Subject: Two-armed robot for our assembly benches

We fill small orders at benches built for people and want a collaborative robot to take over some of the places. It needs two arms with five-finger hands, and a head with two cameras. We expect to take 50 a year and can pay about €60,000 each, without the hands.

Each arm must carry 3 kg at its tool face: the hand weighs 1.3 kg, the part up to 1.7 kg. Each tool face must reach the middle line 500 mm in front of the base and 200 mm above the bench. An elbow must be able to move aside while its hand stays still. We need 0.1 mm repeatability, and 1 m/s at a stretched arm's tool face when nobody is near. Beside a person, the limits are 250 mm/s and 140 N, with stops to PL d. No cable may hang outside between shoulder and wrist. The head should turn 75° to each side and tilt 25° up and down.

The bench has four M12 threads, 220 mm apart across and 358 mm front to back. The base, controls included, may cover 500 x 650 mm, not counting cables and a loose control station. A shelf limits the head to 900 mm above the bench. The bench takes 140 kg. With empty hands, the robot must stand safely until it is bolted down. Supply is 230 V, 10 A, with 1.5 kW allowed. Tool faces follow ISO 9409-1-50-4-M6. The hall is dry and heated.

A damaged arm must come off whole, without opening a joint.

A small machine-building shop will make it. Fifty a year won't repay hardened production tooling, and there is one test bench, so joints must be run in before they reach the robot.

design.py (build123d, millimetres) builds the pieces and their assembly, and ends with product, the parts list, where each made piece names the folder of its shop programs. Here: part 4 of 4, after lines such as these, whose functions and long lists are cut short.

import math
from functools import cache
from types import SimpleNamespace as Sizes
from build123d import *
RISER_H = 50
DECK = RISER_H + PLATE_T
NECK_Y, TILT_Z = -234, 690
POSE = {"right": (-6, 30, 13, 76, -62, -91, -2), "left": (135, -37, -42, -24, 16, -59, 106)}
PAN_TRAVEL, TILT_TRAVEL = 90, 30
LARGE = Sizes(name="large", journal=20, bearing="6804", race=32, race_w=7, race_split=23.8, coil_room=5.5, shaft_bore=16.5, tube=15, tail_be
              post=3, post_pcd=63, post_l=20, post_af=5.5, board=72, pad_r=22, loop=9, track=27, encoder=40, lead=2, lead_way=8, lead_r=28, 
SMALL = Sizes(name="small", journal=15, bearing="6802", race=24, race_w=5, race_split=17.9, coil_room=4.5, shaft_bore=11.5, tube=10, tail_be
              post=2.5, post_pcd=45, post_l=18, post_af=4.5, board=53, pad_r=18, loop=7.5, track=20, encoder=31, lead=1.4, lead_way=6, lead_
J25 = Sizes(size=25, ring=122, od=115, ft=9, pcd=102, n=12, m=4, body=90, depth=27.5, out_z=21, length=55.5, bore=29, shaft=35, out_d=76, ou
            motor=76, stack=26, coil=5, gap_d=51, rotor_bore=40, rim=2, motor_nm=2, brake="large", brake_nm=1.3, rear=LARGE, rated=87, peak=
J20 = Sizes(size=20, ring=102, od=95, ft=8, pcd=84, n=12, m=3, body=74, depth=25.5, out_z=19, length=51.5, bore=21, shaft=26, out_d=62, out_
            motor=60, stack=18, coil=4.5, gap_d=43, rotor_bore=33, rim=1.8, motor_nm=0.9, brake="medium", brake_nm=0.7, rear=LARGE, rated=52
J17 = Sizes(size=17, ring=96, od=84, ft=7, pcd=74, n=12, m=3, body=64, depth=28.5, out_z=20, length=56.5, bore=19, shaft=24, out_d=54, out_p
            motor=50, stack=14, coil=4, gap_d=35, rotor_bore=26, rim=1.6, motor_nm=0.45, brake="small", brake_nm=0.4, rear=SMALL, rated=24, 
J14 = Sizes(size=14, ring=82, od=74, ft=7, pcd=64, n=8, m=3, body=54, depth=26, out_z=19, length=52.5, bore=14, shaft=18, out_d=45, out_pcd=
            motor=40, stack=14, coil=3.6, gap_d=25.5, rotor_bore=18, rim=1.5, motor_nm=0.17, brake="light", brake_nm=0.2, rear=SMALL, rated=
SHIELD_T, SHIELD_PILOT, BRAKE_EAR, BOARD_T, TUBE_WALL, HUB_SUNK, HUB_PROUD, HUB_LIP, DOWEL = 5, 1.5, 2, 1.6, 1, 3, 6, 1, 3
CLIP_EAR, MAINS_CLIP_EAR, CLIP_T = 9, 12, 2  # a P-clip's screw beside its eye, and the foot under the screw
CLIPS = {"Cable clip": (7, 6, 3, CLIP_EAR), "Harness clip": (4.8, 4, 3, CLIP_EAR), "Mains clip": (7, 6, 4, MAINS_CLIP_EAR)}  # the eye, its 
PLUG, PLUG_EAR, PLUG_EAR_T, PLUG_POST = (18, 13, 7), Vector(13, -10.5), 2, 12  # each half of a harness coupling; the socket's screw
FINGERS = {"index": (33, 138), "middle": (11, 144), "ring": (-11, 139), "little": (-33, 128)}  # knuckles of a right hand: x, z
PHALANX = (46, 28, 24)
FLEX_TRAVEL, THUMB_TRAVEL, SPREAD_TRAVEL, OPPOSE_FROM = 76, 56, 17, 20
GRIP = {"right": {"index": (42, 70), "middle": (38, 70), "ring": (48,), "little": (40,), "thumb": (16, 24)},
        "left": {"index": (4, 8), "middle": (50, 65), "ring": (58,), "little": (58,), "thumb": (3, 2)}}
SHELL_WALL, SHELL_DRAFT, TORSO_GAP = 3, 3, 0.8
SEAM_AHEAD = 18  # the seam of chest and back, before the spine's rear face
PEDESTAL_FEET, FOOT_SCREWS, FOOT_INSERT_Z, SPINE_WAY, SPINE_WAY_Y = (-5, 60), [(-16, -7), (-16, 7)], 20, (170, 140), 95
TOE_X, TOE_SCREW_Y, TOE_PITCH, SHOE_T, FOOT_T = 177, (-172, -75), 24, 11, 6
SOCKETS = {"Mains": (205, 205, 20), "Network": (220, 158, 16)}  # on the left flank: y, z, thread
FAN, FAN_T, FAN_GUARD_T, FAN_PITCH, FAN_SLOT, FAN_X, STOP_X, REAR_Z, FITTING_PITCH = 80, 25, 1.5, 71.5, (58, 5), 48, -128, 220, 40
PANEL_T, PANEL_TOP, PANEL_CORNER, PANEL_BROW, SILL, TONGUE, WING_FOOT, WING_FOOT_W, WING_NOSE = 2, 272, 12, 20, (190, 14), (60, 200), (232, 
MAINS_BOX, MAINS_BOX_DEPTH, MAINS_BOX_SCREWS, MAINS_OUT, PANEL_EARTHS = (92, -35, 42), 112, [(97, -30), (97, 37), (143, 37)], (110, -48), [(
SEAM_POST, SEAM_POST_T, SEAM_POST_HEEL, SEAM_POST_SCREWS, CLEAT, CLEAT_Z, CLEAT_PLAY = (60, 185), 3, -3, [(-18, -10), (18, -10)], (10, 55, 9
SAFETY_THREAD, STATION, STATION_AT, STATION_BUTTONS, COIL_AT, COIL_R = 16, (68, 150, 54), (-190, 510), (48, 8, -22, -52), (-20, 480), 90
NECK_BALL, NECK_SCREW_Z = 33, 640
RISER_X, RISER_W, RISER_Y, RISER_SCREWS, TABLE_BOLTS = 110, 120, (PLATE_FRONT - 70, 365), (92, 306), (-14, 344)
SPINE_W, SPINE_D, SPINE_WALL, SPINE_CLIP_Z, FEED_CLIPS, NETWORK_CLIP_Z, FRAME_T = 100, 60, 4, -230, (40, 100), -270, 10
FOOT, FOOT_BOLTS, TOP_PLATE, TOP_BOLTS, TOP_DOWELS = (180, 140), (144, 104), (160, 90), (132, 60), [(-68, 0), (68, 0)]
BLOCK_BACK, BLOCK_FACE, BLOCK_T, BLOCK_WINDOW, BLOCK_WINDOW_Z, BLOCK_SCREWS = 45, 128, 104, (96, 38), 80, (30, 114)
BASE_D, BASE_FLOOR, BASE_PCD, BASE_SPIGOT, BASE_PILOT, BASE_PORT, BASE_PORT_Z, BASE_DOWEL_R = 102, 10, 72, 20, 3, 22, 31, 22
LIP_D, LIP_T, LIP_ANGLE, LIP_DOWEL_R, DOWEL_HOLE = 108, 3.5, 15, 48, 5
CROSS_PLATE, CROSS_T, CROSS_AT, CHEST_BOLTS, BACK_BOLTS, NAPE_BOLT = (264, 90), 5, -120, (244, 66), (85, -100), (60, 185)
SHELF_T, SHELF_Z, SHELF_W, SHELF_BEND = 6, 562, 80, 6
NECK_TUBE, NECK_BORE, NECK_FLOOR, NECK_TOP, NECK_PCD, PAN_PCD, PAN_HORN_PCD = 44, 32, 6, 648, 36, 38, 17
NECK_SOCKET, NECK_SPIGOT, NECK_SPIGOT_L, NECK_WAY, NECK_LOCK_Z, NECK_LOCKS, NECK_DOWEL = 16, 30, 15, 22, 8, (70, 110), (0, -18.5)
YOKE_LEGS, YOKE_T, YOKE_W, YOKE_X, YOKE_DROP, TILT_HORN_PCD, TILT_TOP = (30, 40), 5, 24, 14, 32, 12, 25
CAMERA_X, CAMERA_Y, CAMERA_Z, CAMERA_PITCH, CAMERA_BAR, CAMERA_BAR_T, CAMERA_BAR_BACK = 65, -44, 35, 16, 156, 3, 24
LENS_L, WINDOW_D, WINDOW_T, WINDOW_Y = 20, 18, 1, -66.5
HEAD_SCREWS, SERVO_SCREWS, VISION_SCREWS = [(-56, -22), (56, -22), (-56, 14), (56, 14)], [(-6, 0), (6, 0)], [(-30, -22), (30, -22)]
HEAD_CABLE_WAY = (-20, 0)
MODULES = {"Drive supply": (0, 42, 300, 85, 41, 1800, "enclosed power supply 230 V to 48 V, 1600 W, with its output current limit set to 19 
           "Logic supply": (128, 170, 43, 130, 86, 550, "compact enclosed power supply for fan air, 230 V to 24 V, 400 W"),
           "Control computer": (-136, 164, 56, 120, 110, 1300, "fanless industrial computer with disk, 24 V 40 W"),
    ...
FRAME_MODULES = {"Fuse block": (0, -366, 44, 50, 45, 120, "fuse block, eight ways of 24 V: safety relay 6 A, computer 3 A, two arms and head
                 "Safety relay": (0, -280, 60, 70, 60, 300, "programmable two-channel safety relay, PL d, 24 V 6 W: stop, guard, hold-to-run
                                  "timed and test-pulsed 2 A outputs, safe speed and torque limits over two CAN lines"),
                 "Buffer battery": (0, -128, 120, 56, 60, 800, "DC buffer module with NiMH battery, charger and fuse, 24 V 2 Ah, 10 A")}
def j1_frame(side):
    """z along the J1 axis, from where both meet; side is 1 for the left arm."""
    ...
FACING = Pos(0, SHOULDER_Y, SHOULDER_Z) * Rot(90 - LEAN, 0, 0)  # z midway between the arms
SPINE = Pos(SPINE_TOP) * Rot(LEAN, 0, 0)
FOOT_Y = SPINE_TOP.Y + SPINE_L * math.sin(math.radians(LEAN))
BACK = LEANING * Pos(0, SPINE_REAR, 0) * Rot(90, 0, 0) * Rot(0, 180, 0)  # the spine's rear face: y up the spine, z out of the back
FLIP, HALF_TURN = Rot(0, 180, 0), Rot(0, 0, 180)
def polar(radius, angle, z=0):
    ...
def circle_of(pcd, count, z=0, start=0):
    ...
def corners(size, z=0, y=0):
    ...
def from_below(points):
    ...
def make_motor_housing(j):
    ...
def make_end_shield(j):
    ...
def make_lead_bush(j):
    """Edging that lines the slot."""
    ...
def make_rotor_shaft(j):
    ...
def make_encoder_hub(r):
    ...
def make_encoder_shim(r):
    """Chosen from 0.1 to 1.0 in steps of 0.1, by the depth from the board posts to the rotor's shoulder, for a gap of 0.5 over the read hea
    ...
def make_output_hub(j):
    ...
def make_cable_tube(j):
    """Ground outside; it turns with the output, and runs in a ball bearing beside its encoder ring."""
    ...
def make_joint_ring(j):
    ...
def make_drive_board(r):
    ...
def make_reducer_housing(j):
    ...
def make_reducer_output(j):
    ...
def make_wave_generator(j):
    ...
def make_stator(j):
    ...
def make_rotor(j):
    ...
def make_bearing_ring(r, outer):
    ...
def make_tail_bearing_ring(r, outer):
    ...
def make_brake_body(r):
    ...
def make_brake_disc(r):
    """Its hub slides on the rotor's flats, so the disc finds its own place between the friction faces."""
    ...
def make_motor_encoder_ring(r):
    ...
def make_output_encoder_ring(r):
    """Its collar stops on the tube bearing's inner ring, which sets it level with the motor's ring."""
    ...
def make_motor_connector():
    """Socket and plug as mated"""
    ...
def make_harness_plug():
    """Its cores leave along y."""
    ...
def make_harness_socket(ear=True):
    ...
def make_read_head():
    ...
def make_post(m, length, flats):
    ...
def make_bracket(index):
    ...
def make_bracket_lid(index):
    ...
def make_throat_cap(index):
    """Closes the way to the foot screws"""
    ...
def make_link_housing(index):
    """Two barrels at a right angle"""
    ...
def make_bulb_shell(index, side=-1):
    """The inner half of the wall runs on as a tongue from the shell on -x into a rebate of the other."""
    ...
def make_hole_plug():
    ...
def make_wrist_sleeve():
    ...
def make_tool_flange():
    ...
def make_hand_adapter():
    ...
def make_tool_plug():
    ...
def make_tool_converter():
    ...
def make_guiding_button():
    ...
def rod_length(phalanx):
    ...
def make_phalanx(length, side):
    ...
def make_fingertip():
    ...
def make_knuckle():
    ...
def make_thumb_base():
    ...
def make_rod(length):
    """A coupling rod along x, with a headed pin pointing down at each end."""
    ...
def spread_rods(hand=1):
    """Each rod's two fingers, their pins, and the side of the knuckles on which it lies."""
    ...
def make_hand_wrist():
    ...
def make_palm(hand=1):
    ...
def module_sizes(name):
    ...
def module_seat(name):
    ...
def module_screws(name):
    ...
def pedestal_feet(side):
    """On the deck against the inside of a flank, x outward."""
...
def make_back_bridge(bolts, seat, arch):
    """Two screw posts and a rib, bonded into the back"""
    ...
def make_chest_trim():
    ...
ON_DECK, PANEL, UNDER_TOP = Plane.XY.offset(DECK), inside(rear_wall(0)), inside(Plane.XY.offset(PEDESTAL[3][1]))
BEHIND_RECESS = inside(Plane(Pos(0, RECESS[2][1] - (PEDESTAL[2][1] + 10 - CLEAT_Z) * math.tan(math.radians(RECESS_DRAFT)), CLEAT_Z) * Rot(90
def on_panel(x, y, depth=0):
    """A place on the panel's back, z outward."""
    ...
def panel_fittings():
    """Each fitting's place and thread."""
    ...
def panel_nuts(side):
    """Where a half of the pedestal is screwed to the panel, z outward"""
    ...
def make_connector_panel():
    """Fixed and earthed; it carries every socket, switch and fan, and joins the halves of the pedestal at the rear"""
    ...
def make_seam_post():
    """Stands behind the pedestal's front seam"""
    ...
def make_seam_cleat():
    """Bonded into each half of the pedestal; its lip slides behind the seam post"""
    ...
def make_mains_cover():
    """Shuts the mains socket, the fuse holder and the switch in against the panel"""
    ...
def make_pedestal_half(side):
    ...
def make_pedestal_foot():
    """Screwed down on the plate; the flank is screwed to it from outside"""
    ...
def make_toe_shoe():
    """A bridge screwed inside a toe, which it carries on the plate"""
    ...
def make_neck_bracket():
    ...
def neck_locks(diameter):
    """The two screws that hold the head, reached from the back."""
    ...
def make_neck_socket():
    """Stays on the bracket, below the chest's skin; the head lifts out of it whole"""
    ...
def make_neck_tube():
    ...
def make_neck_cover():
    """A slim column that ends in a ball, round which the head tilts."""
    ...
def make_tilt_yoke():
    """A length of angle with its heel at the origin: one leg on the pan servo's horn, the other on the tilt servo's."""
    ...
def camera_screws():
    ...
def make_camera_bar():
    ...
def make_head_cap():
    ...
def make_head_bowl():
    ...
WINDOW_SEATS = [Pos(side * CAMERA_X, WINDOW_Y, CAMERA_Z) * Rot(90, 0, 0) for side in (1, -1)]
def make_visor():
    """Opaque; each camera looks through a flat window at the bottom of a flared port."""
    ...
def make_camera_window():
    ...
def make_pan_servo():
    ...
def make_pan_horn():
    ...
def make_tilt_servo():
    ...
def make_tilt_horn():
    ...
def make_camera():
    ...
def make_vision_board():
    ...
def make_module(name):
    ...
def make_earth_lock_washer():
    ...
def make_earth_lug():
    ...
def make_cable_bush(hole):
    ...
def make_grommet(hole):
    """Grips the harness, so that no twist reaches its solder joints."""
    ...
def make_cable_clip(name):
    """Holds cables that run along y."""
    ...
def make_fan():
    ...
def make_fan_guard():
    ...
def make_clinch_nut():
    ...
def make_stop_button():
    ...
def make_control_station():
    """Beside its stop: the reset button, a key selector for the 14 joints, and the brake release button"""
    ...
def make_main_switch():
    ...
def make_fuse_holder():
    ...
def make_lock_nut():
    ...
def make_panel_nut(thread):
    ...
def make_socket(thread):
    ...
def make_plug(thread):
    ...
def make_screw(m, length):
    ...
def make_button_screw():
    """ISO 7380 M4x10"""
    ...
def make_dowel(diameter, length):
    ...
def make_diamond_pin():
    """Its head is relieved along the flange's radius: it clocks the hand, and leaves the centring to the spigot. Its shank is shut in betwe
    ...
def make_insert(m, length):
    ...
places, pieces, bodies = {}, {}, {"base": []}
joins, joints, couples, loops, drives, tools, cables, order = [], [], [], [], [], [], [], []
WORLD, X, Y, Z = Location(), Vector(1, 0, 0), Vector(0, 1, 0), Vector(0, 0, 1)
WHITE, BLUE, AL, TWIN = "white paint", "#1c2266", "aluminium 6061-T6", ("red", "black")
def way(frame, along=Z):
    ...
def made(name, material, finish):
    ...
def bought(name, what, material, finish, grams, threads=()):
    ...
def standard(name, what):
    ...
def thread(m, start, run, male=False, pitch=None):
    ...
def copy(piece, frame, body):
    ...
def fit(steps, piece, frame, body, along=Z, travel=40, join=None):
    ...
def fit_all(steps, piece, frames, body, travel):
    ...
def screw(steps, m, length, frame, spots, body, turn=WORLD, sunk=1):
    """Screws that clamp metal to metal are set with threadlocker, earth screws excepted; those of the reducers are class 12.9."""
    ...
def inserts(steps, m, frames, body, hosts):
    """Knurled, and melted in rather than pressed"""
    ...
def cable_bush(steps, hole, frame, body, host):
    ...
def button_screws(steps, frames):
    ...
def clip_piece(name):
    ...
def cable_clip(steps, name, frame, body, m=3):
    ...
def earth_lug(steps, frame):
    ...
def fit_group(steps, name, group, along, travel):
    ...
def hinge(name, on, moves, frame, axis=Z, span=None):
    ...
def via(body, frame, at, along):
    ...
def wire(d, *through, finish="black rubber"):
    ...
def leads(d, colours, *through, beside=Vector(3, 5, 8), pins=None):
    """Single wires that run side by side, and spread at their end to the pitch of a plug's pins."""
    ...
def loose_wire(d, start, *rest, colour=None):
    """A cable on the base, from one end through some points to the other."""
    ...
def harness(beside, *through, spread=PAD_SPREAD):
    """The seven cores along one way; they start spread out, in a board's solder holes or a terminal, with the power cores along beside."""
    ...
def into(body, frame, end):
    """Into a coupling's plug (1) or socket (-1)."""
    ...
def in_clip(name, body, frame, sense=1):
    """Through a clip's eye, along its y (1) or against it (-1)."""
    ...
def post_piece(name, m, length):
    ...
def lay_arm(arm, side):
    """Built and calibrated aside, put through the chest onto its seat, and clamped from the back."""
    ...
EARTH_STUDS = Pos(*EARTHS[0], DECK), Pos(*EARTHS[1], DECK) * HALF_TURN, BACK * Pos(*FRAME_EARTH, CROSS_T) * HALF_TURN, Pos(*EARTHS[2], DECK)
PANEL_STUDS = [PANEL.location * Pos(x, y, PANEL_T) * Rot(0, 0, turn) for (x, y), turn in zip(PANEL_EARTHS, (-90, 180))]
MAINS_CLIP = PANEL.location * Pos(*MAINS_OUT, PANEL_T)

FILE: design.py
def lay_frame():
    for side in (1, -1):
        fit(order, made("Riser", AL, "black anodised aluminium"), Pos(side * RISER_X, 0, RISER_H * (side < 0)) * Rot(0, 90 - 90 * side, 0), "base", Z * side)  # the right one is turned over
    fit(order, made("Base plate", "mild steel S235", "#1f2f66 paint"), Pos(0, 0, RISER_H), "base")
    screw(order, 8, 35, WORLD, [(side * RISER_X, y, DECK) for side in (1, -1) for y in RISER_SCREWS], "base")
    steel, frame = ("mild steel S235", "dark grey paint"), []
    foot = fit(frame, made("Foot plate", *steel), Pos(0, FOOT_Y, DECK), "base")
    spine = fit(frame, made("Spine", *steel), SPINE, "base", join=(foot, "weld"))  # MIG fillet welds
    fit(frame, made("Top plate", *steel), FACING * Pos(0, 0, BLOCK_BACK - FRAME_T), "base", join=(spine, "weld"))
    fit(frame, made("Cross plate", *steel), BACK, "base", join=(spine, "weld"))
    fit_group(order, "frame", frame, Z, 40)
    screw(order, 10, 25, WORLD, corners(FOOT_BOLTS, DECK + FRAME_T, FOOT_Y), "base")
    pinned = []
    block = fit(pinned, made("Shoulder block", AL, "aluminium"), FACING, "base")
    for at in from_below([(x, y, BLOCK_BACK + 8) for x, y in TOP_DOWELS]):
        fit(pinned, standard("Dowel 6x16", "ISO2338 6x16"), FACING * at, "base", Z, 15, (block, "press"))
    fit_group(order, "shoulder block", pinned, way(FACING), 40)
    screw(order, 8, 25, FACING, corners(TOP_BOLTS, BLOCK_BACK - FRAME_T), "base", FLIP)
    for side in (1, -1):
        face, disc = FACING * arm_face(side), []
        fit(order, standard("Dowel 6x16", "ISO2338 6x16"), face * Pos(BASE_DOWEL_R, 0, -8), "base", Z, 15, (block, "press"))
        seat = fit(disc, made("Arm seat", AL, "aluminium"), face, "base")
        fit(disc, standard("Dowel 3x8", "ISO2338 3x8"), face * Pos(LIP_DOWEL_R, 0, BASE_FLOOR - 4), "base", Z, 10, (seat, "press"))
        fit_group(order, f"{'left' if side > 0 else 'right'} arm seat", disc, way(face), 20)
        screw(order, 6, 20, face, base_screws(BASE_FLOOR), "base")
    collar, neck = [], Pos(0, NECK_Y, SHELF_Z)
    shelf = fit(collar, made("Neck bracket", "mild steel S235", "zinc steel"), WORLD, "base")
    cable_bush(collar, NECK_WAY, neck * Pos(0, 0, -SHELF_T) * FLIP, "base", shelf)
    socket = fit(collar, made("Neck socket", AL, "aluminium"), neck, "base")
    screw(collar, 3, 12, neck, circle_of(NECK_PCD, 4, -SHELF_T, 45), "base", FLIP)
    fit(collar, standard("Dowel 3x8", "ISO2338 3x8"), neck * Pos(*NECK_DOWEL, NECK_SOCKET - 4), "base", Z, 10, (socket, "press"))
    fit_group(order, "neck bracket", collar, Z, 40)
    fit_all(order, standard("Screw M6x16", "ISO4762 M6x16"), [FACING * at * Pos(0, 0, SHELF_T) for at in shelf_screws()], "base", 17)
    cable_clip(order, "Cable clip", SPINE * SPINE_CLIP, "base")
    for at in (*feed_clips(1), *feed_clips(-1), NETWORK_CLIP):
        cable_clip(order, "Harness clip", SPINE * at, "base")
    for name, (x, y, *_, grams, what) in {**FRAME_MODULES, **MODULES}.items():
        fit(order, bought(name, what, "aluminium case", "aluminium", grams), module_seat(name) * Pos(x, y), "base", Z, 10)
        screw(order, 4, 10, module_seat(name) * Pos(0, 0, 2), module_screws(name), "base")
    for at, length in zip(EARTH_STUDS, (10, 10, 6, 10)):
        earth_lug(order, at)
        screw(order, 4, length, at, [(0, 0, 1.4)], "base")
    for at in pedestal_feet(1) + pedestal_feet(-1):
        foot = fit(order, made("Pedestal foot", "PA12", "white plastic"), at, "base", Z, 10)
        inserts(order, 4, [at * FOOT_INSERT], "base", [foot])
        screw(order, 4, 14, at * Pos(0, 0, FOOT_T), FOOT_SCREWS, "base", sunk=FOOT_INSERT_Z)
    fit(order, made("Seam post", "steel DC01", "black paint"), WORLD, "base", Z, 10)
    screw(order, 4, 10, Pos(0, 0, DECK + SEAM_POST_T), SEAM_POST_SCREWS, "base", sunk=SEAM_POST[1] - DECK)
    lay_panel()

    front = []
    chest = fit(front, made("Chest shell", "ABS V0", WHITE), WORLD, "base")
    lugs = {}
    for name, side in (("Left", 1), ("Right", -1)):
        fit(front, made(f"{name} shoulder flare", "PA12", WHITE), j1_frame(side), "base", Z, 110, (chest, "glue"))
        lugs[side] = fit(front, made(f"{name} chest lug", "PA12", "white plastic"), BACK, "base", X * side, 10, (chest, "glue"))
    bar = fit(front, made("Nape bar", "PA12", "white plastic"), BACK, "base", -Y, 30, (chest, "glue"))
    fit(front, bought("Chest trim", "self-adhesive trim strip 8 x 1.2, cut from the roll", "PVC", f"{BLUE} plastic", 14), WORLD, "base", -Y, 260, (chest, "glue"))  # stuck on, not clipped
    inserts(front, 4, [BACK * Pos(p) for p in corners(CHEST_BOLTS, y=CROSS_AT)] + back_screws()[2:], "base", [lugs[1], lugs[-1], lugs[-1], lugs[1], bar, bar])
    fit_group(order, "chest", front, -Y, 330)
    screw(order, 4, 12, BACK, corners(CHEST_BOLTS, CROSS_T, CROSS_AT), "base")


def lay_head():
    """Built aside; the plugs of its two cables pass the neck's socket."""
    shelf, top, pivot = (Pos(0, NECK_Y, z) for z in (SHELF_Z, NECK_TOP, TILT_Z))
    unit = []
    fit(unit, made("Neck tube", AL, "aluminium"), shelf, "base")
    pan, tilt = "hollow geared bus servo 32, 24 V 12 W, 1.5 N m", "geared bus servo 20 x 34 x 26, 24 V 5 W, 1 N m"
    horn_holes = [thread(2.5, p, Z * -6) for p in circle_of(PAN_HORN_PCD, 4, TILT_Z - YOKE_DROP - NECK_TOP, 45)]
    pair = [copy(bought("Pan servo", pan, "aluminium", "black anodised aluminium", 120), top, "base"), copy(bought("Pan horn", pan, "aluminium", "aluminium", 15, horn_holes), top, "neck")]
    unit.append({"put": pair, "from": Z, "travel": 50})
    drives.append({"joint": "head pan", "by": pair, "rated": 1.5, "peak": 3, "speed": 120})
    screw(unit, 2.5, 8, top, circle_of(PAN_PCD, 4, 3, 45), "base")
    yoke = fit(unit, made("Tilt yoke", AL, "aluminium"), pivot * Pos(YOKE_X + YOKE_T, 0, -YOKE_DROP) * HALF_TURN, "neck")
    cable_bush(unit, 8, pivot * Pos(0, 0, YOKE_T - YOKE_DROP), "neck", yoke)
    screw(unit, 2.5, 10, pivot, circle_of(PAN_HORN_PCD, 4, YOKE_T - YOKE_DROP, 45), "neck")
    horn = pivot * Pos(YOKE_X, 0, 0) * Rot(0, 90, 0)
    pair = [copy(bought("Tilt servo", tilt, "plastic", "black plastic", 25, [thread(3, (x, y, TILT_TOP), Z * -7) for x, y in SERVO_SCREWS]), pivot, "head"),
            copy(bought("Tilt horn", tilt, "aluminium", "aluminium", 3, [thread(2, p, Z * -5) for p in circle_of(TILT_HORN_PCD, 4, 0, 45)]), horn, "neck")]
    unit.append({"put": pair, "from": -X, "travel": 30})
    drives.append({"joint": "head tilt", "by": pair, "rated": 0.4, "peak": 1, "speed": 120})
    screw(unit, 2, 8, horn, circle_of(TILT_HORN_PCD, 4, YOKE_T, 45), "neck")
    hinge("head pan", "base", "neck", pivot, Z, (-PAN_TRAVEL, PAN_TRAVEL))
    hinge("head tilt", "neck", "head", pivot, X, (-TILT_TRAVEL, TILT_TRAVEL))
    fit(unit, made("Neck cover", "PA12", WHITE), Pos(0, NECK_Y, 0), "base", Z, 175)
    screw(unit, 3, 8, WORLD, [(NECK_TUBE / 2 + 3, NECK_Y, NECK_SCREW_Z)], "base", Rot(0, 90, 0))

    face, deck = [], TILT_TOP + CAMERA_BAR_T
    bowl = fit(face, made("Head bowl", "PA12", WHITE), pivot, "head")
    visor = fit(face, made("Visor", "PA12", "#0c0e12 paint"), pivot, "head", -Y, 70, (bowl, "glue"))
    for at in WINDOW_SEATS:
        fit(face, bought("Camera window", f"flat optical window {WINDOW_D} x {WINDOW_T}, anti-reflection coated", "glass", "clear", 0.6), pivot * at, "head", Z, 20, (visor, "glue"))
    fit_group(unit, "face", face, Z, 40)
    eyes = []
    bar = fit(eyes, made("Camera bar", "aluminium 5052-H32", "aluminium"), pivot, "head")
    cable_bush(eyes, 10, pivot * Pos(*HEAD_CABLE_WAY, deck), "head", bar)
    camera = bought("Camera", "board camera with M12 lens, 5 V 1 W", "plastic", "black plastic", 15, [thread(2, p, Z * 5) for p in circle_of(CAMERA_PITCH, 2)])
    fit_all(eyes, camera, [pivot * Pos(side * CAMERA_X, CAMERA_Y, CAMERA_Z) * Rot(90, 0, 0) for side in (1, -1)], "head", 10)
    screw(eyes, 2, 6, pivot, camera_screws(), "head", Rot(-90, 0, 0))
    fit_all(eyes, post_piece("Module post", 2.5, 6), [pivot * Pos(x, y, deck) for x, y in VISION_SCREWS], "head", 10)
    fit(eyes, bought("Vision board", "stereo vision processor module, 24 V 4 W, with 5 V outlets", "FR4", "green", 30), pivot * Pos(0, 0, deck + 6), "head", Z, 20)
    screw(eyes, 2.5, 6, pivot * Pos(0, 0, deck + 6 + BOARD_T), VISION_SCREWS, "head")
    fit_group(unit, "cameras", eyes, Z, 40)
    screw(unit, 3, 8, pivot * Pos(0, 0, deck), SERVO_SCREWS, "head")
    crown = []
    cap = fit(crown, made("Head cap", "PA12", WHITE), pivot, "head")
    inserts(crown, 3, [pivot * at for at in from_below([(x, y, deck) for x, y in HEAD_SCREWS])], "head", [cap] * 4)
    fit_group(unit, "crown", crown, Z, 30)
    screw(unit, 3, 12, pivot * Pos(0, 0, TILT_TOP - 4), HEAD_SCREWS, "head", FLIP, TILT_TOP)
    fit_group(order, "head", unit, Z, 90)
    for at in neck_locks(NECK_TUBE):
        screw(order, 3, 12, shelf * at, [(0, 0, 0)], "base")

    board = deck + 6 + BOARD_T
    for side in (1, -1):
        wire(1, via("head", pivot, (side * (CAMERA_X - 8), CAMERA_Y - 2, CAMERA_Z + 10), (-side * 0.3, 1, 0.6)), via("head", pivot, (side * 40, -36, CAMERA_Z + 8), (-side, 0.2, -0.3)),
             via("head", pivot, (side * 20, -32, board), -Z))

    def climb(x):
        """Through the spine's clip and up the neck, so far beside the middle."""
        clip = [via("base", SPINE * SPINE_CLIP, (x, y, CLIPS["Cable clip"][1]), -Y) for y in (8, -8)]
        return [*clip, via("base", WORLD, (-20 + 3 * x, -150, 430), (0.3, -1, 0.9)), *[via("base", shelf, (x, 0, z), Z) for z in (-14, 14)]]

    wire(3.4, terminal("Control computer", 16, -24), *climb(-1.6), via("neck", pivot, (-1, 0, 2 - YOKE_DROP), Z), via("head", pivot, (-19, 0, -4), Z), via("head", pivot, (-19, -1, board), Z),
         via("head", pivot, (-18, -12, board + 11), -Y), via("head", pivot, (-17, -23, board), -Z))
    wire(3, terminal("Safety relay", 24, 28), via("base", WORLD, (-48, 178, 262), (-0.5, -1, -0.6)), via("base", WORLD, (-66, 112, 178), (0, -1, -0.4)), *climb(1.7), via("base", top, (10, 0, -46), Z))
    leads(0.9, (*TWIN, "yellow"), via("base", top, (2, 10, -46), -Z), via("base", top, (2, 5, -51), -Y), via("base", top, (2, 0, -46), Z), via("neck", pivot, (1.6, 0, 6 - YOKE_DROP), Z),
          via("neck", pivot, (3, 9, -18), (0, 1, 1)), via("head", pivot, (3, 17, -6), Z), via("head", pivot, (3, 10, 2), -Y), beside=X)


def terminal(name, x=0, y=0, sense=1):
    """A cable leaves (1) or enters (-1) a module's top."""
    middle_x, middle_y, _, _, height = module_sizes(name)[:5]
    return via("base", module_seat(name), (middle_x + x, middle_y + y, height), Z * sense)


FITTINGS = {"Mains socket": ("circular mains connector, two poles and earth, earthed shell, with cord grip, 250 V 16 A", "brass, plastic", "nickel"),
            "Network socket": ("M12 network connector, 8 poles", "brass, plastic", "nickel"),
            "Safety socket": ("M12 connector, 17 poles, for the control station and a guard switch", "brass, plastic", "nickel"),
            "Main switch": ("round rocker switch, two poles, 250 V 10 A", "plastic", "black plastic"),
            "Fuse holder": ("touch-proof panel fuse holder with fuse T 10 A, 250 V", "plastic", "black plastic"),
            "Stop button": ("compact emergency stop 22, mushroom 40, twist release, two opening contacts", "plastic", "red plastic")}


def lay_panel():
    """Fitted and wired on the bench, and screwed to the plate; no wire ends on a shell."""
    group = []

    def through(at, thickness):
        button_screws(group, [at])
        fit(group, standard("Lock nut M4", "ISO10511 M4"), at * FLIP * Pos(0, 0, PANEL_T + thickness), "base", Z, 10)

    panel = fit(group, made("Connector panel", "steel DC01", "zinc steel"), WORLD, "base")
    for at in panel_nuts(1) + panel_nuts(-1):
        fit(group, standard("Clinch nut M4", "CLINCH M4"), at * FLIP * Pos(0, 0, PANEL_T), "base", Z, 5, (panel, "press"))
    for side in (1, -1):
        wall, spots = on_panel(side * FAN_X, 0), corners((FAN_PITCH, FAN_PITCH))
        fit(group, bought("Fan", "axial fan 80 x 80 x 25, 24 V 2 W, 64 m3/h", "PBT", "black plastic", 80), wall * Pos(0, 0, -PANEL_T), "base", -Z, 10)
        fit(group, bought("Fan guard", "finger guard for an 80 mm fan", "PA6", "black plastic", 6), wall * Pos(0, 0, -PANEL_T - FAN_T), "base", -Z, 10)
        screw(group, 4, 35, wall, spots, "base")
        fit_all(group, standard("Lock nut M4", "ISO10511 M4"), [wall * Pos(0, 0, -PANEL_T - FAN_T - FAN_GUARD_T) * at for at in from_below(spots)], "base", 10)
    for piece, (at, d) in panel_fittings().items():
        fit(group, bought(piece, *FITTINGS[piece], 30, [thread(d, (0, 0, 0), Z * -14, True, 1.5)]), at, "base", Z, 45)
        fit(group, bought(f"Panel nut M{d}", f"panel nut M{d} x 1.5", "brass", "nickel", 6, [thread(d, (0, 0, 0), Z * -4, pitch=1.5)]), at * Pos(0, 0, -PANEL_T), "base", -Z, 40)
    for at in PANEL_STUDS:
        earth_lug(group, at)
        through(at * Pos(0, 0, -PANEL_T) * FLIP, 1.4)
    fit(group, clip_piece("Mains clip"), MAINS_CLIP, "base", Z, 5)
    through(on_panel(MAINS_OUT[0] + MAINS_CLIP_EAR, MAINS_OUT[1]), CLIP_T)
    order.extend([{"group": "panel", "steps": group}, {"put": ["@panel"], "path": [Z * 100, Y * 150]}])
    screw(order, 4, 10, Pos(0, 0, DECK + PANEL_T), wing_bolts(1) + wing_bolts(-1), "base")
    box, spots = [], [on_panel(x, y) for x, y in MAINS_BOX_SCREWS]
    cover = fit(box, made("Mains cover", "ABS V0", "black plastic"), PANEL.location, "base")
    inserts(box, 4, [at * Pos(0, 0, -PANEL_T) for at in spots], "base", [cover] * len(spots))
    order.extend([{"group": "mains cover", "steps": box}, {"put": ["@mains cover"], "path": [PANEL.z_dir * 56, X * -20, Z * 110]}])
    button_screws(order, spots)


def lay_covers():
    rear = []
    back = fit(rear, made("Back shell", "ABS V0", WHITE), WORLD, "base")
    for name in ("Lower", "Upper"):
        fit(rear, made(f"{name} back bridge", "PA12", "white plastic"), BACK, "base", -Z, 150, (back, "glue"))
    fit_group(order, "back", rear, Y, 60)
    fit_all(order, standard("Screw M4x10", "ISO4762 M4x10"), [at * Pos(0, 0, 4) for at in back_screws()], "base", 130)
    for name, side in (("Left", 1), ("Right", -1)):
        half, block = [], []
        shell = fit(half, made(f"{name} pedestal shell", "ABS V0", WHITE), WORLD, "base")
        fit(half, made("Seam cleat", "PA12", "white plastic"), BEHIND_RECESS.location * Rot(0, 0, 90 + 90 * side), "base", Z, 10, (shell, "glue"))
        shoe = fit(block, made("Toe shoe", "PA12", "white plastic"), toe_shoe(side), "base")
        inserts(block, 4, [toe_shoe(side) * at for at in TOE_INSERTS], "base", [shoe] * len(TOE_INSERTS))
        fit_group(half, f"{name.lower()} toe shoe", block, -Z, 115)
        button_screws(half, toe_screws(side))
        fit_group(order, f"{name.lower()} pedestal", half, X * side, 230)
        button_screws(order, flank_screws(side))
        for at in panel_nuts(side):
            button_screws(order, [at * Pos(0, 0, SHELL_WALL)])
    for kind, finish in (("Mains", "brass"), ("Network", "white plastic"), ("Safety", "nickel")):
        fit(order, bought(f"{kind} plug", *FITTINGS[f"{kind} socket"][:2], finish, 40), panel_fittings()[f"{kind} socket"][0], "base", Z, 15)
    station = "desk control station on a 3 m lead: two-channel emergency stop, reset button, key selector for 14 joints, two-channel hold-to-run button, guard terminals, 24 V"
    parts = [copy(bought("Control station", station, "plastic", "yellow plastic", 260), Pos(*STATION_AT), "base"),
             copy(bought("Station stop", station, "plastic", "red plastic", 30), Pos(*STATION_AT) * Pos(0, STATION_BUTTONS[0], STATION[2]), "base")]
    order.append({"put": parts, "from": Z, "travel": 20})


def lay_wiring():
    def at(frame, spot, along):
        return via("base", frame, spot, along)

    def to(name, x=0, y=0):
        return terminal(name, x, y, -1)

    def behind(*spot):
        return PANEL.from_local_coords(spot)

    mains, network, switch, fuse, stop, safety = (place for place, _ in panel_fittings().values())
    for plug, d, reach, y, colour in ((mains, 8, 272, 232, None), (network, 6, 258, 252, "light grey")):
        loose_wire(d, at(plug, Z * 40, Z), (reach, y - 10, plug.position.Z / 2 + 25), (reach, y + 60, 45), at(WORLD, (reach, y + 180, d / 2 + 1), Y), colour=colour)
    coil = [Vector(COIL_AT) + polar(COIL_R, 270 + 90 * k, 35 - 1.6 * k) for k in range(19)]  # the station is carried to the work place
    loose_wire(6, at(safety, Z * 40, Z), (-105, 385, 110), *coil, (-118, 470, 4), (-144, 416, 8), (-168, 386, 20), at(Pos(*STATION_AT), (0, -STATION[1] / 2, STATION[2] / 2), Y))

    # Under the mains cover, each core is sleeved over its terminal
    loose_wire(2.8, at(mains, (3, -4, -14), -Z), behind(136, -13, 70), at(fuse, Z * -38, Z), colour="brown")
    loose_wire(2.8, at(fuse, (0, 6, -32), Y - Z), behind(126, 2, 40), at(switch, (4, -4, -24), Z), colour="brown")
    loose_wire(2.8, at(mains, (3, 4, -14), -Z), behind(138, 11, 66), at(switch, (-4, -4, -24), Z), colour="blue")
    sheath = Vector(0, 24, CLIPS["Mains clip"][1])
    for x, colour in ((1, "brown"), (-1, "blue")):
        loose_wire(2.8, at(switch, (4 * x, 4, -24), -Z), behind(116, 22, 39 - 3 * x), behind(110 + 1.5 * x, 4, 24), at(MAINS_CLIP, sheath + X * 1.5 * x, -Y), colour=colour)
    wire(7, at(MAINS_CLIP, sheath, -Y), *in_clip("Mains clip", "base", MAINS_CLIP, -1), to("Mains filter", 10, 16))
    loose_wire(6, terminal("Mains filter", -30, -10), (72, 225, 150), (82, 110, 150), to("Drive supply", 100, 20))
    loose_wire(5, terminal("Mains filter", -15, -12), (84, 225, 152), (88, 172, 172), to("Logic supply", -12, -10))
    lug, earth = Vector(0, 16, 2.25), {"colour": "green-yellow"}
    loose_wire(3, at(mains, (-5, 0, -14), -Z), behind(144, -2, 84), behind(146, -2, 24), at(PANEL_STUDS[0], lug, -Y), **earth)
    loose_wire(3, at(PANEL_STUDS[1], lug, Y), (152, 286, 140), (164, 240, 120), (165, 196, 92), at(EARTH_STUDS[0], lug, -Y), **earth)
    loose_wire(3, at(EARTH_STUDS[1], lug, Y), (162, 110, 100), (152, 102, 165), (76, 120, 225), at(EARTH_STUDS[2], lug, -Y), **earth)
    loose_wire(3, at(EARTH_STUDS[3], lug, Y), (156, 238, 92), (146, 250, 134), to("Mains filter", 36, -8), **earth)
    loose_wire(3, terminal("Mains filter", -38, -4), (64, 225, 142), (72, 110, 142), to("Drive supply", 88, 20), **earth)
    loose_wire(3, terminal("Mains filter", -6, -14), (94, 228, 144), (96, 180, 160), (106, 171, 170), to("Logic supply", -10, 0), **earth)

    loose_wire(8, terminal("Drive supply", -100, 20), (-88, 110, 160), (-84, 220, 185), to("Safety contactor", -10, -15), colour="red")
    loose_wire(8, terminal("Safety contactor", 12, -5), (-40, 262, 174), to("Brake chopper", -18, -5), colour="red")
    loose_wire(4, terminal("Logic supply", -10, -40), (72, 135, 240), (45, 140, 345), to("Buffer battery", -35, -15))
    loose_wire(4, terminal("Buffer battery", -20, -20), (38, 146, 335), (40, 152, 285), (42, 215, 200), to("Fuse block", -14, 18))
    loose_wire(4, terminal("Fuse block", 16, 18), (-60, 215, 196), (-105, 195, 198), to("Control computer", 10, 20))
    loose_wire(3, terminal("Fuse block", 16, 6), (-60, 232, 198), (-120, 244, 175), to("Bus gateway", 6, -16))
    loose_wire(3, terminal("Fuse block", 0, 18), (0, 224, 196), to("Safety relay", 0, -28))
    loose_wire(4, terminal("Fuse block", 0, -6), (0, 240, 160), to("Brake chopper", 0, -18))
    wire(4, at(network, Z * -14, -Z), at(WORLD, (155, 200, 152), -Y), at(WORLD, (160, 110, 180), (-0.1, -1, 0.3)), *in_clip("Harness clip", "base", SPINE * NETWORK_CLIP),
         at(WORLD, (-120, 96, 215), Y), to("Control computer", 6, -20), finish="green plastic")
    loose_wire(4, terminal("Control computer", -15, 50), (-151, 240, 195), to("Bus gateway", -6, -12), colour="green")
    loose_wire(3, terminal("Bus gateway", 8, 5), (-105, 281, 166), (-40, 282, 166), to("Brake chopper", -12, 10))

    loose_wire(3, at(stop, Z * -40, -Z), (-112, 226, 240), (-60, 208, 262), to("Safety relay", 22, 0), colour="yellow")
    loose_wire(5, at(safety, Z * -14, -Z), (-116, 250, 208), (-66, 222, 238), to("Safety relay", 22, -14), colour="yellow")
    loose_wire(4, terminal("Safety relay", 14, -28), (-45, 236, 212), to("Safety contactor", 2, -18), colour="yellow")
    loose_wire(5, terminal("Safety relay", -12, -28), (15, 240, 202), to("Brake chopper", 8, -18), colour="yellow")  # ENABLE, BRAKE and CAN of both arms
    loose_wire(4, terminal("Safety relay", 20, 14), (-60, 200, 258), (-100, 166, 215), to("Control computer", 20, -4))
    for side in (1, -1):
        fan = on_panel(side * (FAN_X - 36), -FAN / 2, FAN_T - 2)
        loose_wire(3, at(fan, (0, 0, 0), -Y), (side * 12, 258, 170), to("Fuse block", -side * 16, -16))
        clips = [spot for clip in feed_clips(side)[::-1] for spot in in_clip("Harness clip", "base", SPINE * clip, side)]
        harness(Y, terminal("Brake chopper", side * 18, -15), at(WORLD, (side * 36, 240, 154), (side, -1, 0)), at(WORLD, (side * 55, 170, 140), -Y), *clips,
                into("base", SPINE * spine_coupling(side), -1), spread=1)


def copies(name, piece):
    return [place * piece for place in places[name]]


def arm_move(arm, angles):
    return {f"{arm} J{k + 1}": angle - POSE[arm][k] for k, angle in enumerate(angles)}


def hand_move(arm, opened):
    move = {f"{arm} {name} {bone}": -angle * opened for name in FINGERS for bone, angle in zip(("proximal", "middle"), GRIP[arm][name])}
    return {**move, f"{arm} index spread": SPREAD_TRAVEL * opened, f"{arm} thumb opposition": -GRIP[arm]["thumb"][0] * opened, f"{arm} thumb proximal": -GRIP[arm]["thumb"][1] * opened}


if __name__ == "__main__":
    lay_frame()
    lay_head()
    lay_arm("right", -1)
    lay_arm("left", 1)
    lay_covers()
    lay_wiring()
    assembly = Compound(children=[
        *copies("Base plate", make_base_plate()),  # Base plate
        *copies("Riser", make_riser()),  # Riser
        *copies("Foot plate", make_frame_plate(FOOT, FOOT_BOLTS, 10)),  # Foot plate
        *copies("Spine", make_spine()),  # Spine
        *copies("Top plate", make_frame_plate(TOP_PLATE, TOP_BOLTS, 8, TOP_DOWELS)),  # Top plate
        *copies("Cross plate", make_cross_plate()),  # Cross plate
        *copies("Shoulder block", make_shoulder_block()),  # Shoulder block
        *copies("Arm base", make_arm_base()),  # Arm base
        *copies("Arm seat", make_arm_seat()),  # Arm seat
        *copies("Arm clamp upper", make_arm_clamp(1)),  # Arm clamp upper
        *copies("Arm clamp lower", make_arm_clamp(-1)),  # Arm clamp lower
        *copies("Chest shell", make_chest_shell()),  # Chest shell
        *copies("Chest trim", make_chest_trim()),  # Chest trim
        *copies("Nape bar", make_nape_bar()),  # Nape bar
        *copies("Back shell", make_back_shell()),  # Back shell
        *copies("Pedestal foot", make_pedestal_foot()),  # Pedestal foot
        *copies("Toe shoe", make_toe_shoe()),  # Toe shoe
        *copies("Connector panel", make_connector_panel()),  # Connector panel
        *copies("Mains cover", make_mains_cover()),  # Mains cover
        *copies("Seam post", make_seam_post()),  # Seam post
        *copies("Seam cleat", make_seam_cleat()),  # Seam cleat
        *copies("Lower back bridge", make_back_bridge(BACK_BOLTS, CROSS_T, 90)),  # Lower back bridge
        *copies("Upper back bridge", make_back_bridge(NAPE_BOLT, -SEAM_AHEAD, 10)),  # Upper back bridge
        *copies("Left shoulder flare", make_shoulder_flare(1)),  # Left shoulder flare
        *copies("Left chest lug", make_chest_lug(-1)),  # Left chest lug
        *copies("Left pedestal shell", make_pedestal_half(1)),  # Left pedestal shell
        *copies("Right shoulder flare", make_shoulder_flare(-1)),  # Right shoulder flare
        *copies("Right chest lug", make_chest_lug(1)),  # Right chest lug
        *copies("Right pedestal shell", make_pedestal_half(-1)),  # Right pedestal shell
        *copies("Neck bracket", make_neck_bracket()),  # Neck bracket
        *copies("Neck socket", make_neck_socket()),  # Neck socket
        *copies("Neck tube", make_neck_tube()),  # Neck tube
        *copies("Neck cover", make_neck_cover()),  # Neck cover
        *copies("Tilt yoke", make_tilt_yoke()),  # Tilt yoke
        *copies("Camera bar", make_camera_bar()),  # Camera bar
        *copies("Head bowl", make_head_bowl()),  # Head bowl
        *copies("Head cap", make_head_cap()),  # Head cap
        *copies("Visor", make_visor()),  # Visor
        *copies("Camera window", make_camera_window()),  # Camera window
        *copies("Shoulder bracket", make_bracket(0)),  # Shoulder bracket
        *copies("Shoulder lid", make_bracket_lid(0)),  # Shoulder lid
        *copies("Shoulder throat cap", make_throat_cap(0)),  # Shoulder throat cap
        *copies("Shoulder housing", make_link_housing(0)),  # Shoulder housing
        *copies("Shoulder shell A", make_bulb_shell(0)),  # Shoulder shell A
        *copies("Shoulder shell B", make_bulb_shell(0, 1)),  # Shoulder shell B
        *copies("Elbow bracket", make_bracket(1)),  # Elbow bracket
        *copies("Elbow lid", make_bracket_lid(1)),  # Elbow lid
        *copies("Elbow throat cap", make_throat_cap(1)),  # Elbow throat cap
        *copies("Elbow housing", make_link_housing(1)),  # Elbow housing
        *copies("Elbow shell A", make_bulb_shell(1)),  # Elbow shell A
        *copies("Elbow shell B", make_bulb_shell(1, 1)),  # Elbow shell B
        *copies("Wrist bracket", make_bracket(2)),  # Wrist bracket
        *copies("Wrist lid", make_bracket_lid(2)),  # Wrist lid
        *copies("Wrist throat cap", make_throat_cap(2)),  # Wrist throat cap
        *copies("Wrist housing", make_link_housing(2)),  # Wrist housing
        *copies("Wrist shell A", make_bulb_shell(2)),  # Wrist shell A

        *copies("Wrist shell B", make_bulb_shell(2, 1)),  # Wrist shell B
        *copies("Wrist sleeve", make_wrist_sleeve()),  # Wrist sleeve
        *copies("Tool flange", make_tool_flange()),  # Tool flange
        *copies("Hand adapter", make_hand_adapter()),  # Hand adapter
        *copies("Joint ring 25", make_joint_ring(J25)),  # Joint ring 25
        *copies("Joint ring 20", make_joint_ring(J20)),  # Joint ring 20
        *copies("Joint ring 17", make_joint_ring(J17)),  # Joint ring 17
        *copies("Joint ring 14", make_joint_ring(J14)),  # Joint ring 14
        *copies("Motor housing 25", make_motor_housing(J25)),  # Motor housing 25
        *copies("Motor housing 20", make_motor_housing(J20)),  # Motor housing 20
        *copies("Motor housing 17", make_motor_housing(J17)),  # Motor housing 17
        *copies("Motor housing 14", make_motor_housing(J14)),  # Motor housing 14
        *copies("End shield 25", make_end_shield(J25)),  # End shield 25
        *copies("End shield 20", make_end_shield(J20)),  # End shield 20
        *copies("End shield 17", make_end_shield(J17)),  # End shield 17
        *copies("End shield 14", make_end_shield(J14)),  # End shield 14
        *copies("Rotor shaft 25", make_rotor_shaft(J25)),  # Rotor shaft 25
        *copies("Rotor shaft 20", make_rotor_shaft(J20)),  # Rotor shaft 20
        *copies("Rotor shaft 17", make_rotor_shaft(J17)),  # Rotor shaft 17
        *copies("Rotor shaft 14", make_rotor_shaft(J14)),  # Rotor shaft 14
        *copies("Output hub 25", make_output_hub(J25)),  # Output hub 25
        *copies("Output hub 20", make_output_hub(J20)),  # Output hub 20
        *copies("Output hub 17", make_output_hub(J17)),  # Output hub 17
        *copies("Output hub 14", make_output_hub(J14)),  # Output hub 14
        *copies("Cable tube 25", make_cable_tube(J25)),  # Cable tube 25
        *copies("Cable tube 20", make_cable_tube(J20)),  # Cable tube 20
        *copies("Cable tube 17", make_cable_tube(J17)),  # Cable tube 17
        *copies("Cable tube 14", make_cable_tube(J14)),  # Cable tube 14
        *copies("Reducer housing 25", make_reducer_housing(J25)),  # Reducer housing 25
        *copies("Reducer housing 20", make_reducer_housing(J20)),  # Reducer housing 20
        *copies("Reducer housing 17", make_reducer_housing(J17)),  # Reducer housing 17
        *copies("Reducer housing 14", make_reducer_housing(J14)),  # Reducer housing 14
        *copies("Reducer output 25", make_reducer_output(J25)),  # Reducer output 25
        *copies("Reducer output 20", make_reducer_output(J20)),  # Reducer output 20
        *copies("Reducer output 17", make_reducer_output(J17)),  # Reducer output 17
        *copies("Reducer output 14", make_reducer_output(J14)),  # Reducer output 14
        *copies("Wave generator 25", make_wave_generator(J25)),  # Wave generator 25
        *copies("Wave generator 20", make_wave_generator(J20)),  # Wave generator 20
        *copies("Wave generator 17", make_wave_generator(J17)),  # Wave generator 17
        *copies("Wave generator 14", make_wave_generator(J14)),  # Wave generator 14
        *copies("Motor stator 25", make_stator(J25)),  # Motor stator 25
        *copies("Motor stator 20", make_stator(J20)),  # Motor stator 20
        *copies("Motor stator 17", make_stator(J17)),  # Motor stator 17
        *copies("Motor stator 14", make_stator(J14)),  # Motor stator 14
        *copies("Motor rotor 25", make_rotor(J25)),  # Motor rotor 25
        *copies("Motor rotor 20", make_rotor(J20)),  # Motor rotor 20
        *copies("Motor rotor 17", make_rotor(J17)),  # Motor rotor 17
        *copies("Motor rotor 14", make_rotor(J14)),  # Motor rotor 14
        *copies("Lead bush 25", make_lead_bush(J25)),  # Lead bush 25
        *copies("Lead bush 20", make_lead_bush(J20)),  # Lead bush 20
        *copies("Lead bush 17", make_lead_bush(J17)),  # Lead bush 17
        *copies("Lead bush 14", make_lead_bush(J14)),  # Lead bush 14
        *copies("Drive board large", make_drive_board(LARGE)),  # Drive board large
        *copies("Brake body large", make_brake_body(LARGE)),  # Brake body large
        *copies("Brake disc large", make_brake_disc(LARGE)),  # Brake disc large
        *copies("Brake body medium", make_brake_body(LARGE)),  # Brake body medium
        *copies("Brake disc medium", make_brake_disc(LARGE)),  # Brake disc medium
        *copies("Encoder hub large", make_encoder_hub(LARGE)),  # Encoder hub large
        *copies("Encoder shim large", make_encoder_shim(LARGE)),  # Encoder shim large
        *copies("Bearing 6702 inner ring", make_tail_bearing_ring(LARGE, outer=False)),  # Bearing 6702 inner ring
        *copies("Bearing 6702 outer ring", make_tail_bearing_ring(LARGE, outer=True)),  # Bearing 6702 outer ring
        *copies("Motor encoder ring large", make_motor_encoder_ring(LARGE)),  # Motor encoder ring large
        *copies("Output encoder ring large", make_output_encoder_ring(LARGE)),  # Output encoder ring large
        *copies("Bearing 6804 inner ring", make_bearing_ring(LARGE, outer=False)),  # Bearing 6804 inner ring
        *copies("Bearing 6804 outer ring", make_bearing_ring(LARGE, outer=True)),  # Bearing 6804 outer ring
        *copies("Board post large", make_post(LARGE.post, LARGE.post_l, LARGE.post_af)),  # Board post large
        *copies("Coupling post large", make_post(LARGE.post, PLUG_POST, LARGE.post_af)),  # Coupling post large
        *copies("Drive board small", make_drive_board(SMALL)),  # Drive board small
        *copies("Brake body small", make_brake_body(SMALL)),  # Brake body small
        *copies("Brake disc small", make_brake_disc(SMALL)),  # Brake disc small
        *copies("Brake body light", make_brake_body(SMALL)),  # Brake body light
        *copies("Brake disc light", make_brake_disc(SMALL)),  # Brake disc light
        *copies("Encoder hub small", make_encoder_hub(SMALL)),  # Encoder hub small
        *copies("Encoder shim small", make_encoder_shim(SMALL)),  # Encoder shim small
        *copies("Bearing 6700 inner ring", make_tail_bearing_ring(SMALL, outer=False)),  # Bearing 6700 inner ring
        *copies("Bearing 6700 outer ring", make_tail_bearing_ring(SMALL, outer=True)),  # Bearing 6700 outer ring
        *copies("Motor encoder ring small", make_motor_encoder_ring(SMALL)),  # Motor encoder ring small
        *copies("Output encoder ring small", make_output_encoder_ring(SMALL)),  # Output encoder ring small
        *copies("Bearing 6802 inner ring", make_bearing_ring(SMALL, outer=False)),  # Bearing 6802 inner ring
        *copies("Bearing 6802 outer ring", make_bearing_ring(SMALL, outer=True)),  # Bearing 6802 outer ring
        *copies("Board post small", make_post(SMALL.post, SMALL.post_l, SMALL.post_af)),  # Board post small
        *copies("Coupling post small", make_post(SMALL.post, PLUG_POST, SMALL.post_af)),  # Coupling post small
        *copies("Encoder read head", make_read_head()),  # Encoder read head
        *copies("Motor connector", make_motor_connector()),  # Motor connector
        *copies("Harness socket", make_harness_socket()),  # Harness socket
        *copies("Harness plug", make_harness_plug()),  # Harness plug
        *copies("Cable clip", make_cable_clip("Cable clip")),  # Cable clip
        *copies("Harness clip", make_cable_clip("Harness clip")),  # Harness clip
        *copies("Mains clip", make_cable_clip("Mains clip")),  # Mains clip
        *copies("Hand flange", make_hand_wrist()),  # Hand flange
        *copies("Right palm", make_palm()),  # Right palm
        *copies("Left palm", make_palm(-1)),  # Left palm
        *copies("Proximal phalanx", make_phalanx(PHALANX[0], -1)),  # Proximal phalanx
        *copies("Middle phalanx", make_phalanx(PHALANX[1], 1)),  # Middle phalanx
        *copies("Long finger rod", make_rod(rod_length(PHALANX[0]))),  # Long finger rod
        *copies("Long spread rod", make_rod(math.dist(*spread_rods()[0][2:4]))),  # Long spread rod
        *copies("Short finger rod", make_rod(rod_length(PHALANX[1]))),  # Short finger rod
        *copies("Short spread rod", make_rod(math.dist(*spread_rods()[1][2:4]))),  # Short spread rod
        *copies("Hole plug", make_hole_plug()),  # Hole plug
        *copies("Earth lug", make_earth_lug()),  # Earth lug
        *copies("Earth lock washer", make_earth_lock_washer()),  # Earth lock washer
        *copies("Fingertip", make_fingertip()),  # Fingertip
        *copies("Knuckle", make_knuckle()),  # Knuckle
        *copies("Thumb base", make_thumb_base()),  # Thumb base
        *copies("Tool plug", make_tool_plug()),  # Tool plug
        *copies("Guiding button", make_guiding_button()),  # Guiding button
        *copies("Pan servo", make_pan_servo()),  # Pan servo
        *copies("Pan horn", make_pan_horn()),  # Pan horn
        *copies("Tilt servo", make_tilt_servo()),  # Tilt servo
        *copies("Tilt horn", make_tilt_horn()),  # Tilt horn
        *copies("Camera", make_camera()),  # Camera
        *copies("Vision board", make_vision_board()),  # Vision board
        *copies("Fan", make_fan()),  # Fan
        *copies("Fan guard", make_fan_guard()),  # Fan guard
        *copies("Stop button", make_stop_button()),  # Stop button
        *copies("Control station", make_control_station()),  # Control station
        *copies("Station stop", make_stop_button()),  # Station stop
        *copies("Main switch", make_main_switch()),  # Main switch
        *copies("Fuse holder", make_fuse_holder()),  # Fuse holder
        *copies("Tool converter", make_tool_converter()),  # Tool converter
        *copies("Converter plug", make_harness_plug()),  # Converter plug
        *copies("Cable bush 8", make_cable_bush(8)),  # Cable bush 8
        *copies("Cable bush 10", make_cable_bush(10)),  # Cable bush 10
        *copies("Cable bush 13", make_cable_bush(13)),  # Cable bush 13
        *copies("Cable bush 22", make_cable_bush(BASE_PORT)),  # Cable bush 22
        *copies("Grommet 8", make_grommet(8)),  # Grommet 8
        *copies("Grommet 13", make_grommet(13)),  # Grommet 13
        *copies("Lock nut M4", make_lock_nut()),  # Lock nut M4
        *copies("Clinch nut M4", make_clinch_nut()),  # Clinch nut M4
        *copies("Module post", make_post(2.5, 6, SMALL.post_af)),  # Module post
        *copies("Drive supply", make_module("Drive supply")),  # Drive supply
        *copies("Logic supply", make_module("Logic supply")),  # Logic supply
        *copies("Control computer", make_module("Control computer")),  # Control computer
        *copies("Safety contactor", make_module("Safety contactor")),  # Safety contactor
        *copies("Brake chopper", make_module("Brake chopper")),  # Brake chopper
        *copies("Bus gateway", make_module("Bus gateway")),  # Bus gateway
        *copies("Mains filter", make_module("Mains filter")),  # Mains filter
        *copies("Fuse block", make_module("Fuse block")),  # Fuse block
        *copies("Safety relay", make_module("Safety relay")),  # Safety relay
        *copies("Buffer battery", make_module("Buffer battery")),  # Buffer battery
        *copies("Mains socket", make_socket(SOCKETS["Mains"][2])),  # Mains socket
        *copies("Mains plug", make_plug(SOCKETS["Mains"][2])),  # Mains plug
        *copies("Network socket", make_socket(SOCKETS["Network"][2])),  # Network socket
        *copies("Network plug", make_plug(SOCKETS["Network"][2])),  # Network plug
        *copies("Safety socket", make_socket(SAFETY_THREAD)),  # Safety socket
        *copies("Safety plug", make_plug(SAFETY_THREAD)),  # Safety plug
        *copies("Panel nut M16", make_panel_nut(16)),  # Panel nut M16
        *copies("Panel nut M20", make_panel_nut(20)),  # Panel nut M20
        *copies("Panel nut M22", make_panel_nut(22)),  # Panel nut M22
        *copies("Insert M3", make_insert(3, 5)),  # Insert M3
        *copies("Insert M4", make_insert(4, 7)),  # Insert M4
        *copies("Dowel 3x8", make_dowel(3, 8)),  # Dowel 3x8
        *copies("Dowel 6x16", make_dowel(6, 16)),  # Dowel 6x16
        *copies("Diamond pin", make_diamond_pin()),  # Diamond pin
        *copies("Button screw M4x10", make_button_screw()),  # Button screw M4x10
        *copies("Screw M2x6", make_screw(2, 6)),  # Screw M2x6
        *copies("Screw M2x8", make_screw(2, 8)),  # Screw M2x8
        *copies("Screw M2.5x6", make_screw(2.5, 6)),  # Screw M2.5x6
        *copies("Screw M2.5x8", make_screw(2.5, 8)),  # Screw M2.5x8
        *copies("Screw M2.5x10", make_screw(2.5, 10)),  # Screw M2.5x10
        *copies("Screw M3x6", make_screw(3, 6)),  # Screw M3x6
        *copies("Screw M3x8", make_screw(3, 8)),  # Screw M3x8
        *copies("Screw M3x10", make_screw(3, 10)),  # Screw M3x10
        *copies("Screw M3x12", make_screw(3, 12)),  # Screw M3x12
        *copies("Screw M3x14", make_screw(3, 14)),  # Screw M3x14
        *copies("Screw M3x45", make_screw(3, 45)),  # Screw M3x45
        *copies("Screw M3x50", make_screw(3, 50)),  # Screw M3x50
        *copies("Screw M3x60", make_screw(3, 60)),  # Screw M3x60
        *copies("Screw M4x6", make_screw(4, 6)),  # Screw M4x6
        *copies("Screw M4x10", make_screw(4, 10)),  # Screw M4x10
        *copies("Screw M4x12", make_screw(4, 12)),  # Screw M4x12
        *copies("Screw M4x14", make_screw(4, 14)),  # Screw M4x14
        *copies("Screw M4x16", make_screw(4, 16)),  # Screw M4x16
        *copies("Screw M4x35", make_screw(4, 35)),  # Screw M4x35
        *copies("Screw M6x16", make_screw(6, 16)),  # Screw M6x16
        *copies("Screw M6x20", make_screw(6, 20)),  # Screw M6x20
        *copies("Screw M8x25", make_screw(8, 25)),  # Screw M8x25
        *copies("Screw M8x35", make_screw(8, 35)),  # Screw M8x35
        *copies("Screw M10x25", make_screw(10, 25)),  # Screw M10x25
    ])
    product = {
        "name": "Dual-arm collaborative robot with two five-finger hands",
        "yearly": 50,
        "pieces": pieces, "bodies": bodies, "joins": joins, "joints": joints, "couples": couples, "loops": loops, "drives": drives, "tools": tools,
        # 230 V, 10 A: mains socket, fuse in the live core and two-pole switch, all under the mains cover; from there sheathed cables to the filter and both supplies.
        # Earth goes from the socket to the connector panel, which earths every socket's shell, and from there to the base plate; further studs earth the frame, the filter and both supplies.
        # 48 V, limited to 19 A: drive supply, two contactors in series with precharge, brake chopper, and to each arm a 15 A fuse (720 W) and cores of 1.5 mm2 as far as the wrist.
        # It feeds the 14 bridges and, through the tool converter (24 V, 4 A, RS-485), the hand. The motors take up to 12 A a phase at J1 to J4 and 8 A beyond.
        # 24 V, 16 A: logic supply, buffer battery, fuse block; from there computer and vision board, relay, gateway, fans, the boards' logic, and through the relay both head servos.
        # ENABLE (24 V, 0.2 A) and BRAKE (24 V, 0.5 A holding, 0.25 A a brake while it lifts): two outputs of the safety relay for each arm, each on a core of its own.
        # ENABLE alone feeds the gate drivers and BRAKE alone the brakes; test pulses find a short from either to any other core, and the relay then drops both.
        # 5 V, 0.4 A: vision board to the cameras.
        # Either stop button, the guard input, a safe limit or the computer starts a stop of category 1: the drives ramp down within 0.3 s, BRAKE drops at 0.4 s on joints at rest,
        # and at 0.5 s the contactors, ENABLE and the head servos' 24 V drop, which cuts all 34 drives. A joint that leaves its ramp has all brakes of its arm set at once.
        # The relay reports to the computer on the cable that also brings the servos' data, and closes again only on the station's reset button.
        # Controller and monitor of each board send angle and current to the relay in safety telegrams on the arm's CAN line, as the tool converter does both contacts of the guiding button.
        # While a person guides the arm or shares its space, the relay holds hand and elbow to 250 mm/s, and each joint to the torque that makes 140 N there beyond the arm's weight.
        # A brake is released by hand, also without mains, for one joint at a time: the station's key picks it, and the hold-to-run button switches ENABLE and BRAKE on with the contactors open.
        # Only the board whose two processors both get the relay's telegram for that joint lifts its brake, with its motor shorted as a damper.
        # Each board carries two pigtails. One is threaded through grommet and cable tube on the bench, before its crimped contacts are snapped into their housing.
        # They are coupled on the spine, under each lid and behind each bending drive; no plug has to pass a tube.
        # Each board feeds its motor (three leads) and its brake (two), reads the winding's thermistor (two), and carries two read heads, each for both encoder rings.
        "cables": cables,
        "order": order,
        "show": [
            {"move": {**arm_move("left", (135, -42, -30, -34, 28, -52, POSE["left"][6] + 30)), **arm_move("right", (-6, 36, 13, 64, -62, -78, POSE["right"][6])), "head tilt": 20}, "seconds": 1},
            {"move": {**arm_move("left", (70, 25, 20, 20, -60, -30, POSE["left"][6] - 40)), **arm_move("right", (45, 20, 45, 20, -50, -12, POSE["right"][6] - 45)),
                      **hand_move("left", 1), **hand_move("right", 1), "head pan": -45, "head tilt": 0}, "seconds": 2},
            {"move": {**arm_move("left", (75, 3, 59, -5, -64, -51, POSE["left"][6] + 40)), **arm_move("right", (65, 21, 12, 30, -11, 25, POSE["right"][6] + 45)),
                      "head pan": 50, "head tilt": -15}, "seconds": 1.2},
            {"move": {**arm_move("left", POSE["left"]), **arm_move("right", POSE["right"]), **hand_move("left", 0), **hand_move("right", 0), "head pan": 0, "head tilt": 0}, "seconds": 2}],
        "stands": False, "mounted": ["Riser-1", "Riser-2"],
        # The mass is an estimate: 79 kg for the robot with its hands, and 55 kg for base plate and risers.
        "spec": {"grams": 134000, "volts": 230, "watts": 1500, "mates": [["Tool flange-1", "PCD 50"], ["Tool flange-2", "PCD 50"]]},
    }
